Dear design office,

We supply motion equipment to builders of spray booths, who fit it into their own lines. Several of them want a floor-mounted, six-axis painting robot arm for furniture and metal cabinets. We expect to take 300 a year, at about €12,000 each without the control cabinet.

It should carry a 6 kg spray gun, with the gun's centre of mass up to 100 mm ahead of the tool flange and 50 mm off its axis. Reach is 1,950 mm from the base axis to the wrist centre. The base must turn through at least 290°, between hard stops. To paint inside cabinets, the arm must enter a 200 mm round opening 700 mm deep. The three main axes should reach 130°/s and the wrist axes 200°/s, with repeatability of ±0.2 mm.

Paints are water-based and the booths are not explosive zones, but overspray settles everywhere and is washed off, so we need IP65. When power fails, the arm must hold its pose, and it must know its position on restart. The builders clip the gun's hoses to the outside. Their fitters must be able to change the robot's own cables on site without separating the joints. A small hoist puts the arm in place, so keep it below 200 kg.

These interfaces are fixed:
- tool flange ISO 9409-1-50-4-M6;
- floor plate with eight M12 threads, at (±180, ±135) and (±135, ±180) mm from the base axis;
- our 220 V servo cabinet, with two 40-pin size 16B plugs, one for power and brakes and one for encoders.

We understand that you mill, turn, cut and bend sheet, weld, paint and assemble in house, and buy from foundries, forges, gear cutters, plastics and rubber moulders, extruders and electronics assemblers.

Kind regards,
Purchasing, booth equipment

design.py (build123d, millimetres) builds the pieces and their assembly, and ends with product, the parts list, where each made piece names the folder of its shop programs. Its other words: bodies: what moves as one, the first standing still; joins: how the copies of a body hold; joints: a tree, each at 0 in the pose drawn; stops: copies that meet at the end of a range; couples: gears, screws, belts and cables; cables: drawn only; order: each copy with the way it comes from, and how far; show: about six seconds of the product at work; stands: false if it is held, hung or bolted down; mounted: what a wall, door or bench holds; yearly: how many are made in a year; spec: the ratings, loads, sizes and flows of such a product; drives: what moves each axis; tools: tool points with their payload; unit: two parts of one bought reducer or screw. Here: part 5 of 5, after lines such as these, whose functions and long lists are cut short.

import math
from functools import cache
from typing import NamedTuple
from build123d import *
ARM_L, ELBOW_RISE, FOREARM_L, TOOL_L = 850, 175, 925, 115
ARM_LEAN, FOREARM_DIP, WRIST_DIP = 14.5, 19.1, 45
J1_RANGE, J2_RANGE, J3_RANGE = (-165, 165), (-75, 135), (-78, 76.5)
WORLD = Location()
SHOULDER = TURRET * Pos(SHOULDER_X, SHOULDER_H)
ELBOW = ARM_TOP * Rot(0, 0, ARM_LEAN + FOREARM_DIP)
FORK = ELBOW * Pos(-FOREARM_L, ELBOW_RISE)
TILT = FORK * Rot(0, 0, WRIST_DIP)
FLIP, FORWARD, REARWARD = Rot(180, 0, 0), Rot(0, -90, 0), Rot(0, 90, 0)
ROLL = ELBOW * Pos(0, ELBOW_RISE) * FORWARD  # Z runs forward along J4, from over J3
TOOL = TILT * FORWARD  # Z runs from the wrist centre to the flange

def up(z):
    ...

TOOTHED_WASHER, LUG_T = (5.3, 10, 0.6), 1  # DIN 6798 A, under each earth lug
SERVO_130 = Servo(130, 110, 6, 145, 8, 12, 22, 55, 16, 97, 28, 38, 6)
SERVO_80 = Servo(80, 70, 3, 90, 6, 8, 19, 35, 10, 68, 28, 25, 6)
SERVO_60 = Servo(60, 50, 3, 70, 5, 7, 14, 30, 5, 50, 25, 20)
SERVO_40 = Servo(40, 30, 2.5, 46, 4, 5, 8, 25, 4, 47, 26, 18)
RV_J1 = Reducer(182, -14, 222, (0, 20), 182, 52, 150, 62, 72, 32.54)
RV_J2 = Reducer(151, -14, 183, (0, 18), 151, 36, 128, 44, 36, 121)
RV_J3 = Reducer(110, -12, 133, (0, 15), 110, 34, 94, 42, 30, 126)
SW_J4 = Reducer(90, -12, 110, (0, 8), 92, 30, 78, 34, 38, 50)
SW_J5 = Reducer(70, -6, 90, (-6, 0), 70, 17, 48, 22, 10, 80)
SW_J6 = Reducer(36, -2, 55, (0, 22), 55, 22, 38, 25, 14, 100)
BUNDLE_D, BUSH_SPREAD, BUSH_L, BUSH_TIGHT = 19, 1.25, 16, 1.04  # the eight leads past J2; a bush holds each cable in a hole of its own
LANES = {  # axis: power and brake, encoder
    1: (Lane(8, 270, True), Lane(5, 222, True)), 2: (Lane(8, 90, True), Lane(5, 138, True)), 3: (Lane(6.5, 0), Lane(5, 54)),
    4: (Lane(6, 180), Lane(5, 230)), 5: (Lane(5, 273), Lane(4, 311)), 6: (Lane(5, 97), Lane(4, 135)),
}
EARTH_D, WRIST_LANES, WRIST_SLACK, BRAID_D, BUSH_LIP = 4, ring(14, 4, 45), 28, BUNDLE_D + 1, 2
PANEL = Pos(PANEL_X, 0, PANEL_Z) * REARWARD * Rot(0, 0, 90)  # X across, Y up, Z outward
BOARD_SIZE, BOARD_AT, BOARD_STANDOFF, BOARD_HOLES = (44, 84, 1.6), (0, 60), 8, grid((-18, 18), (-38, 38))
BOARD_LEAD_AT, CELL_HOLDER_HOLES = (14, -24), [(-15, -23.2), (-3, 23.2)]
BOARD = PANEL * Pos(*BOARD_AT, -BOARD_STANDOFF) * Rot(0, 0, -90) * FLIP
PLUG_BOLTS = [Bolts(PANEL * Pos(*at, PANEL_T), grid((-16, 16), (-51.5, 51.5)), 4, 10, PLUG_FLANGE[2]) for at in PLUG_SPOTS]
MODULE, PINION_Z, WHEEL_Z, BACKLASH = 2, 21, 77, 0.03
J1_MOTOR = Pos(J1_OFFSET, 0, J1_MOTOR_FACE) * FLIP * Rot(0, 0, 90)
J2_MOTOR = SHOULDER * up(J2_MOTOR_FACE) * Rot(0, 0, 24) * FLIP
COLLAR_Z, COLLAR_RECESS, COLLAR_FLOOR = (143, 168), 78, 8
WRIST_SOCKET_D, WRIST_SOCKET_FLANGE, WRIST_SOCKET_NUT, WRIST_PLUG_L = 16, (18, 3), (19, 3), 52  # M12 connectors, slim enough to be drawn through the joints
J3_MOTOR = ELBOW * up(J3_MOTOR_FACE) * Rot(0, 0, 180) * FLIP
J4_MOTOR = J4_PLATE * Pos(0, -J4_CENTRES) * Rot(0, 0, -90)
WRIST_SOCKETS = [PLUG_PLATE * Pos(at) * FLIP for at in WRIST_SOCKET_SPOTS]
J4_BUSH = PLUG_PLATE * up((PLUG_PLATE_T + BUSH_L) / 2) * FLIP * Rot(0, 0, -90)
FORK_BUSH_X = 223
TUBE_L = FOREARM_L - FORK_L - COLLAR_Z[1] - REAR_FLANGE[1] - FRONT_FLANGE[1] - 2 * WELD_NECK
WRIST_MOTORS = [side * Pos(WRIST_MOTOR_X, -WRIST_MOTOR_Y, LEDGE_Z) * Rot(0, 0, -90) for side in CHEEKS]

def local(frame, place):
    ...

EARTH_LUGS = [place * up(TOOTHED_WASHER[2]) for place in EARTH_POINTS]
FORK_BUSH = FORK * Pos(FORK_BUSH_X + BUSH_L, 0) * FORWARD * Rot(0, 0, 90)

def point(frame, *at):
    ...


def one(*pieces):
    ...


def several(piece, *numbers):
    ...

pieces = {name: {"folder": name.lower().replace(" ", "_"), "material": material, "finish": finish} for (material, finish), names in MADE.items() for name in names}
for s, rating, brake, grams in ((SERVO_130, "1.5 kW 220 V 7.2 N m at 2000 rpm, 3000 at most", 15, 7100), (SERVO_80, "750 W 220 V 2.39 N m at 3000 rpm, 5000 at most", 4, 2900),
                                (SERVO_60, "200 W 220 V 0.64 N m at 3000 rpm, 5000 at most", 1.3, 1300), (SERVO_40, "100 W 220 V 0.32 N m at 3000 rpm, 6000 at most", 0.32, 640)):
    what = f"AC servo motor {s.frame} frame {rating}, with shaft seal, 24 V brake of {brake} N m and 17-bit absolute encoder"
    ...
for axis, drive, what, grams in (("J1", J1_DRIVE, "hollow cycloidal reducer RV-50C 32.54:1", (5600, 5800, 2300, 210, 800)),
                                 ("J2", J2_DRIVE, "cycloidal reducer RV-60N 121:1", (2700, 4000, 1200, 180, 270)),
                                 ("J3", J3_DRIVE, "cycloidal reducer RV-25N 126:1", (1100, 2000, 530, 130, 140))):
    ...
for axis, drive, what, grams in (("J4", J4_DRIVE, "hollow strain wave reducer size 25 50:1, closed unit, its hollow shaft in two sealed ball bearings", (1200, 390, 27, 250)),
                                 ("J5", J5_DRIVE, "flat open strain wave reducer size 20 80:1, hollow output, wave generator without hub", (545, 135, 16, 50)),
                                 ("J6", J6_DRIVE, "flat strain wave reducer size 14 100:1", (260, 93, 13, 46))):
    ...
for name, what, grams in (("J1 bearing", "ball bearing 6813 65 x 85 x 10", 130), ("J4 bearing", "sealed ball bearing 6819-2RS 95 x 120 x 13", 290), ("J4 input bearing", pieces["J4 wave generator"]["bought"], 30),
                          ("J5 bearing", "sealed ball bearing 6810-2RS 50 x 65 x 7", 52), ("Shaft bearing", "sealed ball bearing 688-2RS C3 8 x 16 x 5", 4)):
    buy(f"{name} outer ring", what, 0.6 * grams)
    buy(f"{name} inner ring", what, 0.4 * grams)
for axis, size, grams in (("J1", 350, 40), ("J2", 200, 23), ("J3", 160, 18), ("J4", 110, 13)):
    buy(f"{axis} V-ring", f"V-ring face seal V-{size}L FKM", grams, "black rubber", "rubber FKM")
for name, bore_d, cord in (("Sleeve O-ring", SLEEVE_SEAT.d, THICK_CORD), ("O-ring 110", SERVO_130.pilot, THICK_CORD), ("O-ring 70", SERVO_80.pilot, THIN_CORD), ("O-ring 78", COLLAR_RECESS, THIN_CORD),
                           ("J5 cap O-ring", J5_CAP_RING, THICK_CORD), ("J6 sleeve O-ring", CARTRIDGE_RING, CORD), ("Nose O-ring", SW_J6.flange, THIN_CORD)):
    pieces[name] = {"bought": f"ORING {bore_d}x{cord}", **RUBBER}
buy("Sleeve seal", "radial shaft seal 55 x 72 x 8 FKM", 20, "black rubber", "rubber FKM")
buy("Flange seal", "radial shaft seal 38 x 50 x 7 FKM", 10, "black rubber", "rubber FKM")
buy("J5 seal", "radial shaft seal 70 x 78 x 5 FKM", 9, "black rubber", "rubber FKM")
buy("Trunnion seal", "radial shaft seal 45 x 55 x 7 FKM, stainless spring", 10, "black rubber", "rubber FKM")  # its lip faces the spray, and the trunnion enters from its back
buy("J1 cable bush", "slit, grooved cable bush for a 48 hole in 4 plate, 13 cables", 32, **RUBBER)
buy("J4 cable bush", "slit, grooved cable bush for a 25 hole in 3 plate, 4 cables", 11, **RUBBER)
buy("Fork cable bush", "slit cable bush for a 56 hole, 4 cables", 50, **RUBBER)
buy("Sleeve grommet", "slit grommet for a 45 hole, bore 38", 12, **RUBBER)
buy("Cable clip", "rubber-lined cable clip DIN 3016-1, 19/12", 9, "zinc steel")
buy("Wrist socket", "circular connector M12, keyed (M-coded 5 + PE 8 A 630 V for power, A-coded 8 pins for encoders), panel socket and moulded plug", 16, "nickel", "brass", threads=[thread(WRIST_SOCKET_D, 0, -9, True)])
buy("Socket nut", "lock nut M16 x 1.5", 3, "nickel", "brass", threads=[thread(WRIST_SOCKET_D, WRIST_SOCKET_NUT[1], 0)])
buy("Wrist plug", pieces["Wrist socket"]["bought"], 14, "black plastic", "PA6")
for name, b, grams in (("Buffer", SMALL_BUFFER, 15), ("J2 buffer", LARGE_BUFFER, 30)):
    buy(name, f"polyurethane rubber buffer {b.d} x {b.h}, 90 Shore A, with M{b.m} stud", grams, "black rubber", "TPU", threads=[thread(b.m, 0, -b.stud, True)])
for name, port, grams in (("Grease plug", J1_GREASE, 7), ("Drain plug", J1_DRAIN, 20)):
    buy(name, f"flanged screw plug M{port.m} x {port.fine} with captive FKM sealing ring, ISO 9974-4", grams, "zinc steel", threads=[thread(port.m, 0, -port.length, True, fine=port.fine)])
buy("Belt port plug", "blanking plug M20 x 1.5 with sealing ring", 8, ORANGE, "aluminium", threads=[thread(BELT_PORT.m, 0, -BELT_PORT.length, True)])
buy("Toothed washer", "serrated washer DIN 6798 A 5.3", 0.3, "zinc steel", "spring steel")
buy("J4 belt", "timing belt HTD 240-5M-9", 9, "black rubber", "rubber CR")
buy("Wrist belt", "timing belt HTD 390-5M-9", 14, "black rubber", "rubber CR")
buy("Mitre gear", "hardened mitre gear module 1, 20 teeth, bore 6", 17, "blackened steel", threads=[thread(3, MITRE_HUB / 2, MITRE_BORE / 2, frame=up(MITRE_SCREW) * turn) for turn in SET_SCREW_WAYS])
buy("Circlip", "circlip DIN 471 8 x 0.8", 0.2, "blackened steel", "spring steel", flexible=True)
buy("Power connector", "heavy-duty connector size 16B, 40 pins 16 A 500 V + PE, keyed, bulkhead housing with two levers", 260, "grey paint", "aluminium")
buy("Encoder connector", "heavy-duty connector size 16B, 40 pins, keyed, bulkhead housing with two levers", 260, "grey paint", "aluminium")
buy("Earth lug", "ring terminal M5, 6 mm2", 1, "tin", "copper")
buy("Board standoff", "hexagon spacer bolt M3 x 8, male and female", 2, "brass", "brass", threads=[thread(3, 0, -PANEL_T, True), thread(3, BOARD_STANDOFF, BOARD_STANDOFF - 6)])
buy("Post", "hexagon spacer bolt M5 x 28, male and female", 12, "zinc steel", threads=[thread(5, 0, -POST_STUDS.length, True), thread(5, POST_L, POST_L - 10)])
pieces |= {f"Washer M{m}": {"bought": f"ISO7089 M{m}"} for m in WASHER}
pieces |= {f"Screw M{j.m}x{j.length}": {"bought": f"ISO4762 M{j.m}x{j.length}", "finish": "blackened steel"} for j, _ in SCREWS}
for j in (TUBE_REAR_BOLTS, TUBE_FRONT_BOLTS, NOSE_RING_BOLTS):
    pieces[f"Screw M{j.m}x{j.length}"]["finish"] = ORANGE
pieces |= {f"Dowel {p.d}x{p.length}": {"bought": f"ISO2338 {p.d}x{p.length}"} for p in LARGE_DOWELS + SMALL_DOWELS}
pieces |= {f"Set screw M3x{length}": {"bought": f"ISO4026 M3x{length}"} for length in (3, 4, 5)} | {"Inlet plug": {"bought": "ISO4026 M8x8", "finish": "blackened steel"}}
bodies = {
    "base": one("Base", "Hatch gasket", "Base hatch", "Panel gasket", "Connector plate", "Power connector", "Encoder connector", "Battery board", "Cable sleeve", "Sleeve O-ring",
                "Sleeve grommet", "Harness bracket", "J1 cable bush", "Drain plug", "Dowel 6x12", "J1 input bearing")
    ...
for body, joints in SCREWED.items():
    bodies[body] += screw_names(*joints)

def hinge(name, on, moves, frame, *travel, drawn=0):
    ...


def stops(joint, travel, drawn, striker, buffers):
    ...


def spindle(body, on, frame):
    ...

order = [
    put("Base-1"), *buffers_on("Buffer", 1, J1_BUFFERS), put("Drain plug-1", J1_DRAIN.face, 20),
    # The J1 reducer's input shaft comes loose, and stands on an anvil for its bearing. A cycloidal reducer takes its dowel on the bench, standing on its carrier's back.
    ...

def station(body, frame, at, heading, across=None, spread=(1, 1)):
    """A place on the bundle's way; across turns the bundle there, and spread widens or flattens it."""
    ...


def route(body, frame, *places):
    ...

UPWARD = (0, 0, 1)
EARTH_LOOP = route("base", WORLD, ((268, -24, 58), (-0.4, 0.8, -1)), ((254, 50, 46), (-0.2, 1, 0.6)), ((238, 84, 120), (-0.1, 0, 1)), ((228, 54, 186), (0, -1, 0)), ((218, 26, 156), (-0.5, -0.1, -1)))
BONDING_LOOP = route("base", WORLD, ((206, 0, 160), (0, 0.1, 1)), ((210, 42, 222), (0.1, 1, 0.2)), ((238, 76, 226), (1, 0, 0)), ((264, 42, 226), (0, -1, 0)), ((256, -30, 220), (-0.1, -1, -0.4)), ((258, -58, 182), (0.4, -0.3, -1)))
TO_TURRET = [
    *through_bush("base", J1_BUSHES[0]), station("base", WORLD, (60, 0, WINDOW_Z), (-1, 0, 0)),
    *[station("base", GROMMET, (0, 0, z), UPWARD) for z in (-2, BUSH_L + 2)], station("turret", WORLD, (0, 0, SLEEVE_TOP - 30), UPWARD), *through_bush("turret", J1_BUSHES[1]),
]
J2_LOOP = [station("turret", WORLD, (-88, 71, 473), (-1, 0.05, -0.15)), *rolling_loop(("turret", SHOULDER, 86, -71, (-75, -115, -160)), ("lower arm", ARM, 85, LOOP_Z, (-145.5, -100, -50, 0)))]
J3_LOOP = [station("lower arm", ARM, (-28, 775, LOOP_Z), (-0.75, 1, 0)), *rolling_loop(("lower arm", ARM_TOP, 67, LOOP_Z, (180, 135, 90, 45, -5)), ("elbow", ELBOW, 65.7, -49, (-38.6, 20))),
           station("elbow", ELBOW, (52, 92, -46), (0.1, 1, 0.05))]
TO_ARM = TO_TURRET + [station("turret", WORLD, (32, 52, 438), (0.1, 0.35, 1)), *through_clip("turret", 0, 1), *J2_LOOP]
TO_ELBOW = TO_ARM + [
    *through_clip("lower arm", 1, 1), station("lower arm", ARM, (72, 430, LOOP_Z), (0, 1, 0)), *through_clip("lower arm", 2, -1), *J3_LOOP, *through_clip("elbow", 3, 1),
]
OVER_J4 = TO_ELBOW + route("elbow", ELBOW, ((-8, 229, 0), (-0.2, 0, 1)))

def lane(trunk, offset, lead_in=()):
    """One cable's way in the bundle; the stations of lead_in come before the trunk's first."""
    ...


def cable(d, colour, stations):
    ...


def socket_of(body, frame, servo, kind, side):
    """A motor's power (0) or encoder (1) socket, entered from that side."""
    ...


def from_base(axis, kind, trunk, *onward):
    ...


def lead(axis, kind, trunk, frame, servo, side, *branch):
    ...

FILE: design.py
def wrist_leads(axis, kind, trunk, *bow):
    """One cable from the base to its socket in the elbow, and one from its plug round to the plate's bush, through J4, and in a slack bow through the tube, to the motor."""
    x, y = WRIST_LANES[2 * (axis - 5) + kind]
    socket = min(WRIST_SOCKETS, key=lambda s: math.dist(tuple(local(J4_BUSH, s).position)[:2], (x, y)))
    tail = local(J4_BUSH, socket * up(-WRIST_PLUG_L)).position
    inward = Vector(x, y, tail.Z) - tail
    at_j3, middle = FORK_BUSH_X + BUSH_L - FOREARM_L, BUSH_L - TUBE_L / 2
    fixed = route("elbow", J4_BUSH, (tail, (0, 0, -1)), (tail + (inward - (0, 0, inward.length)) / 2, inward), *[((x, y, z), UPWARD) for z in (tail.Z, -3, BUSH_L + 3)])
    onward = route("forearm", FORK_BUSH, *[((x - sag, y, z), UPWARD) for sag, z in ((0, at_j3 + COLLAR_Z[1]), (WRIST_SLACK, middle - 40), (0, -3), (0, BUSH_L + 3))])
    return [from_base(axis, kind, trunk, *route("elbow", ELBOW, *bow), station("elbow", socket, (0, 0, 10), (0, 0, -1))),
            cable(LANES[axis][kind].d, ("orange", "green")[kind], [*fixed, *onward, socket_of("forearm", WRIST_MOTORS[axis - 5], SERVO_40, kind, FACE)])]


def lug(body, k, heading):
    return station(body, EARTH_LUGS[k], (-16, 0, LUG_T + EARTH_D / 2), heading)


# The cabinet (220 V, 4 kVA) holds the breaker, the controller, the six drives with their overload trips, the brake relays and the two-channel stop chain;
# either stop button opens the drives' contactors and lets the brakes fall. It feeds the arm through the two connectors:
#   drive outputs, 3 x 0-220 V, power connector, 16 A a pin: J1 and J2 8 A (24 A peak, two pins a phase), J3 4.8 A (14 A), J4 1.6 A (5 A), J5 and J6 1.1 A (3.3 A)
#   brake rail, 24 V 3 A from the cabinet's relays, power connector: 0.8 A for J1 and J2, 0.4 A for J3, 0.3 A for J4 to J6, a pair in each orange lead
#   encoder rail, 5 V 1 A from the drives, encoder connector: supply, RS-485 pair and battery pair in each green lead
#   battery rail, 3.6 V 0.2 mA from the cell on the battery board, by the red and black leads to the six green leads at the encoder connector
#   protective earth, power connector: a core in each orange lead to its motor's frame, and yellow leads, each on a lug and screw of its own, to the base and from there to the rear plate and the lower arm
# J1 twists its leads over 390 mm and J4 over 730 mm, each between two bushes. As in any robot harness they have no jacket there: they are loose, fine-stranded ETFE cores and pairs
# of 1.2 to 2 mm, whose surface shears by 0.8 % at most. Each lead is drawn as one cable, and the plugs on the motors' ends are left out
# J2 and J3 have rolling loops, in greased polyamide braid. The harness is made and tested on a board, and drawn in from the base: nothing on its upper ends is over 18 across.
# Each loop is laid, and renewed, under its hub's cap with the joint together, J2 100 degrees forward and J3 at its upper end: there the half turn lies under the hand hole.
# The leads are pulled out there, passed round the cup from port to port and back to the hand hole, and clipped at the marks that set the loop's length.
FLANK, FACE, SHAFT_SIDE = (-1, 0, 0), (0, 1, 0), (0, 0, 1)
cables = [
    lead(1, 0, TO_TURRET, J1_MOTOR, SERVO_130, SHAFT_SIDE),
    lead(1, 1, TO_TURRET, J1_MOTOR, SERVO_130, FACE, (WORLD, (8, -12, 405), (0, 0, 1))),
    lead(2, 0, TO_TURRET, J2_MOTOR, SERVO_130, SHAFT_SIDE, (WORLD, (-55, -20, 392), (-0.7, -0.3, 0.6)), (WORLD, (-114, -42, 442), (-0.7, -0.3, 0.7))),
    lead(2, 1, TO_TURRET, J2_MOTOR, SERVO_130, FACE, (WORLD, (-60, -38, 382), (-0.7, -0.3, 0.4)), (WORLD, (-112, -65, 412), (-0.4, -0.9, 0.3)), (WORLD, (-130, -122, 436), (-0.2, -1, 0.4))),
    lead(3, 0, OVER_J4, J3_MOTOR, SERVO_80, FLANK, (ELBOW, (-21, 186, 38), (0.6, -1, 0.2)), (ELBOW, (37, 114, 37), (0.7, -1, -0.2)), (ELBOW, (55, 85, 31), (0.1, -1, -0.2)),
         (ELBOW, (53, 52, 33), (-0.2, -0.9, 0.4)), (ELBOW, (40, 38, 60), (-0.7, 0, 0.8))),
    lead(3, 1, OVER_J4, J3_MOTOR, SERVO_80, FLANK, (ELBOW, (-11, 187, 35), (0.6, -1, 0.7)), (ELBOW, (45, 118, 35), (0.7, -1, -0.2)), (ELBOW, (65, 85, 31), (0.1, -1, -0.2)),
         (ELBOW, (62, 36, 34), (-0.2, -0.9, 0.4)), (ELBOW, (55, 20, 75), (-0.2, 0, 1))),
    lead(4, 0, OVER_J4, J4_MOTOR, SERVO_60, FLANK, (ELBOW, (0, 195, 39), (0.1, -1, -0.1))),
    lead(4, 1, OVER_J4, J4_MOTOR, SERVO_60, FLANK, (ELBOW, (-9, 195, 32), (0.6, -1, 0)), (ELBOW, (42, 150, 27), (1, -0.4, 0))),
    *wrist_leads(5, 0, TO_ELBOW, ((-32, 231, -46), (-1, 0, 0.4)), ((-43, 220, -21), (0.5, -0.5, 1))),
    *wrist_leads(5, 1, TO_ELBOW, ((-27, 221, -32), (-1, -0.1, 0.6)), ((-35, 209, -10), (0.6, -0.7, 1)), ((14, 179, -20), (0.9, -1, -0.7))),
    *wrist_leads(6, 0, OVER_J4, ((-1, 205, 25), (0.7, -1, 0.3))), *wrist_leads(6, 1, OVER_J4, ((10, 208, 31), (1, -0.5, 0.1))),
    *[cable(1.6, colour, [station("base", BOARD, (BOARD_LEAD_AT[0], BOARD_LEAD_AT[1] - pin, BOARD_SIZE[2] + 7), UPWARD), station("base", PANEL, (10 + pin, 24, -40), (0.3, -1, 0)),
                          station("base", PLUG_BOLTS[1].face, (0, 4 * pin, -12), UPWARD)]) for colour, pin in (("red", 0), ("black", 2.5))],
    cable(EARTH_D, "yellow", [station("base", PLUG_BOLTS[0].face, (0, -36, -12), (0, 0, -1)), *EARTH_LOOP, lug("base", 3, (1, 0, -0.6))]),
    cable(EARTH_D, "yellow", [lug("base", 4, (-1, 0, 0.6)), *BONDING_LOOP, lug("base", 1, (1, 0, -0.6))]),
    cable(EARTH_D, "yellow", [lug("base", 2, (-1, 0, 0.6)), station("base", WORLD, (232, 30, 110), (0.2, -0.6, -1)), *lane(TO_ARM, (0, 0)), lug("lower arm", 5, (1, 0, -0.1))]),
    cable(BRAID_D, "black", J2_LOOP), cable(BRAID_D, "black", J3_LOOP),
]

product = {
    "name": "Six-axis painting robot, 6 kg, 1950 mm",
    "yearly": 300,

    "pieces": pieces,
    "bodies": bodies,
    "joins": [
        ["Forearm tube-1", "Rear tube flange-1", "weld"], ["Forearm tube-1", "Front tube flange-1", "weld"],  # TIG, butt
        *[[f"Hose pad-{k}", "Forearm tube-1", "weld"] for k in (1, 2)],  # TIG, all round
        ["J1 V-ring-1", "Turret-1", "press"], ["J2 V-ring-1", "Turret-1", "press"], ["J3 V-ring-1", "Elbow housing-1", "press"], ["J4 V-ring-1", "J4 collar-1", "press"],  # stretched on by hand
        *[[f"J1 cable bush-{k}", f"Harness bracket-{k}", "press"] for k in (1, 2)], ["Sleeve grommet-1", "Cable sleeve-1", "press"], ["Fork cable bush-1", "Wrist fork-1", "press"], ["J4 cable bush-1", "Plug plate-1", "press"],
        ["Sleeve seal-1", "Turret-1", "press"], ["Flange seal-1", "Wrist nose-1", "press"], ["J5 seal-1", "Tilting body-1", "press"], ["Trunnion seal-1", "Wrist fork-1", "press"],
        *[[f"Dowel 6x12-{k}", host, "press"] for k, host in enumerate(one("J1 reducer carrier", "J2 reducer carrier", "J3 reducer carrier", "J4 collar"), 1)],
        *[[f"Dowel 4x10-{k}", host, "press"] for k, host in enumerate(one("J4 collar", "Wrist fork", "Tool flange"), 1)],
        ["J1 bearing inner ring-1", "J1 reducer input-1", "press"],
        ["J4 bearing outer ring-1", "Elbow housing-1", "press"], ["J4 bearing inner ring-1", "J4 collar-1", "press"],
        ["J5 bearing outer ring-1", "Wrist fork-1", "press"], ["J5 bearing inner ring-1", "J5 trunnion-1", "press"],
        *[[f"Shaft bearing inner ring-{k}", f"Wrist shaft-{(k + 1) // 2}", "press"] for k in (1, 2, 3, 4)], *[[f"Shaft bearing inner ring-{k}", "J5 input shaft-1", "press"] for k in (5, 6)],
        *[[f"Circlip-{k}", f"Wrist shaft-{k}", "snap"] for k in (1, 2)],
    ],
    "joints": [  # the ranges are the controller's; J1 to J3 meet their buffers 2 degrees further
        hinge("J1", "base", "turret", WORLD, *J1_RANGE),
        hinge("J2", "turret", "lower arm", SHOULDER, *J2_RANGE, drawn=-ARM_LEAN),
        hinge("J3", "lower arm", "elbow", ELBOW, *J3_RANGE, drawn=ARM_LEAN + FOREARM_DIP),
        hinge("J4", "elbow", "forearm", ROLL, -360, 360),
        hinge("J5", "forearm", "wrist", FORK, -115, 115, drawn=WRIST_DIP),
        hinge("J6", "wrist", "flange", TOOL, -450, 450),
        spindle("J1 input", "turret", WORLD), spindle("J1 rotor", "turret", J1_MOTOR * FLIP), spindle("J2 rotor", "turret", SHOULDER), spindle("J3 rotor", "elbow", ELBOW),
        spindle("J4 input", "elbow", ROLL), spindle("J4 rotor", "elbow", J4_MOTOR), spindle("J5 input", "forearm", FORK), spindle("J5 rotor", "forearm", WRIST_MOTORS[0] * FLIP),
        spindle("J6 input", "wrist", TOOL), spindle("J6 cross shaft", "wrist", TILT), spindle("J6 rotor", "forearm", WRIST_MOTORS[1]),
    ],
    "stops": [
        *stops("J1", J1_RANGE, 0, "Turret-1", several("Buffer", 1, 2)),
        *stops("J2", J2_RANGE, -ARM_LEAN, "Lower arm-1", several("J2 buffer", 1, 2)),
        *stops("J3", J3_RANGE, ARM_LEAN + FOREARM_DIP, "Elbow housing-1", several("Buffer", 3, 4)),
    ],
    "couples": [  # a reducer's discs and rolling bearings are listed with its output, though they move between its parts
        {"follows": "J1 input", "drive": "J1", "ratio": -RV_J1.ratio, "between": one("J1 reducer input", "J1 reducer carrier"), "unit": True},
        {"follows": "J1 rotor", "drive": "J1 input", "ratio": -WHEEL_Z / PINION_Z, "between": one("J1 pinion", "J1 centre gear")},
        {"follows": "J2 rotor", "drive": "J2", "ratio": RV_J2.ratio, "between": one("J2 input gear", "J2 reducer carrier"), "unit": True},
        {"follows": "J3 rotor", "drive": "J3", "ratio": -RV_J3.ratio, "between": one("J3 input gear", "J3 reducer carrier"), "unit": True},
        {"follows": "J4 input", "drive": "J4", "ratio": -SW_J4.ratio, "between": one("J4 wave generator", "J4 flexspline"), "unit": True},
        {"follows": "J4 rotor", "drive": "J4 input", "between": one("J4 motor pulley", "J4 pulley"), "belt": "J4 belt-1"},
        {"follows": "J5 input", "drive": "J5", "ratio": -SW_J5.ratio, "between": one("J5 wave generator", "J5 flexspline"), "unit": True},
        {"follows": "J5 rotor", "drive": "J5 input", "between": several("Wrist pulley", 1, 3), "belt": "Wrist belt-1"},
        {"follows": "J6 input", "drive": "J6", "ratio": -SW_J6.ratio, "between": one("J6 wave generator", "J6 flexspline"), "unit": True},
        {"follows": "J6 cross shaft", "drive": "J6 input", "ratio": -1, "between": several("Mitre gear", 1, 2)},
        {"follows": "J6 rotor", "drive": "J6 cross shaft", "between": several("Wrist pulley", 2, 4), "belt": "Wrist belt-2"},  # this rotor also turns 1:1 with J5
    ],
    "drives": [  # the lesser of the reducer's rating and what the motor gives through it
        {"joint": "J1", "by": ["Servo 130 stator-1", "Servo 130 rotor-1"], "rated": 490, "peak": 1225, "speed": 148, "brake": True},
        {"joint": "J2", "by": ["Servo 130 stator-2", "Servo 130 rotor-2"], "rated": 600, "peak": 1500, "speed": 148, "brake": True},
        {"joint": "J3", "by": one("Servo 80 stator", "Servo 80 rotor"), "rated": 240, "peak": 610, "speed": 150, "brake": True},
        {"joint": "J4", "by": one("Servo 60 stator", "Servo 60 rotor"), "rated": 36, "peak": 98, "speed": 222, "brake": True},
        {"joint": "J5", "by": ["Servo 40 stator-1", "Servo 40 rotor-1"], "rated": 18, "peak": 51, "speed": 222, "brake": True},
        {"joint": "J6", "by": ["Servo 40 stator-2", "Servo 40 rotor-2"], "rated": 5.4, "peak": 18, "speed": 360, "brake": True, "with": "J5"},
    ],
    "tools": [{"on": "Tool flange-1", "at": point(TOOL, 0, 0, TOOL_L), "payload_kg": 6}],
    "cables": cables,
    "order": order,
    "show": [
        {"move": {"J1": -55, "J2": 35, "J3": -30, "J4": -35, "J5": -30, "J6": 60}, "seconds": 1.2},
        {"move": {"J1": 55, "J2": 35, "J3": -30, "J4": 35, "J5": -30, "J6": -60}, "seconds": 1.5},
        {"move": {"J1": 55, "J2": 55, "J3": -15, "J4": 60, "J5": -90, "J6": -90}, "seconds": 0.7},
        {"move": {"J1": -55, "J2": 55, "J3": -15, "J4": -60, "J5": -90, "J6": 90}, "seconds": 1.5},
        {"move": {"J1": -20, "J2": 30, "J3": -60, "J4": 0, "J5": 40, "J6": 180}, "seconds": 1},
        {"move": {"J1": 0, "J2": 0, "J3": 0, "J4": 0, "J5": 0, "J6": 0}, "seconds": 1},
    ],
    "stands": False,
    "mounted": ["Base-1"],
    "spec": {"grams": 160000, "volts": 220, "ip": 65, "mates": [["Tool flange-1", "PCD 50"]]},
}
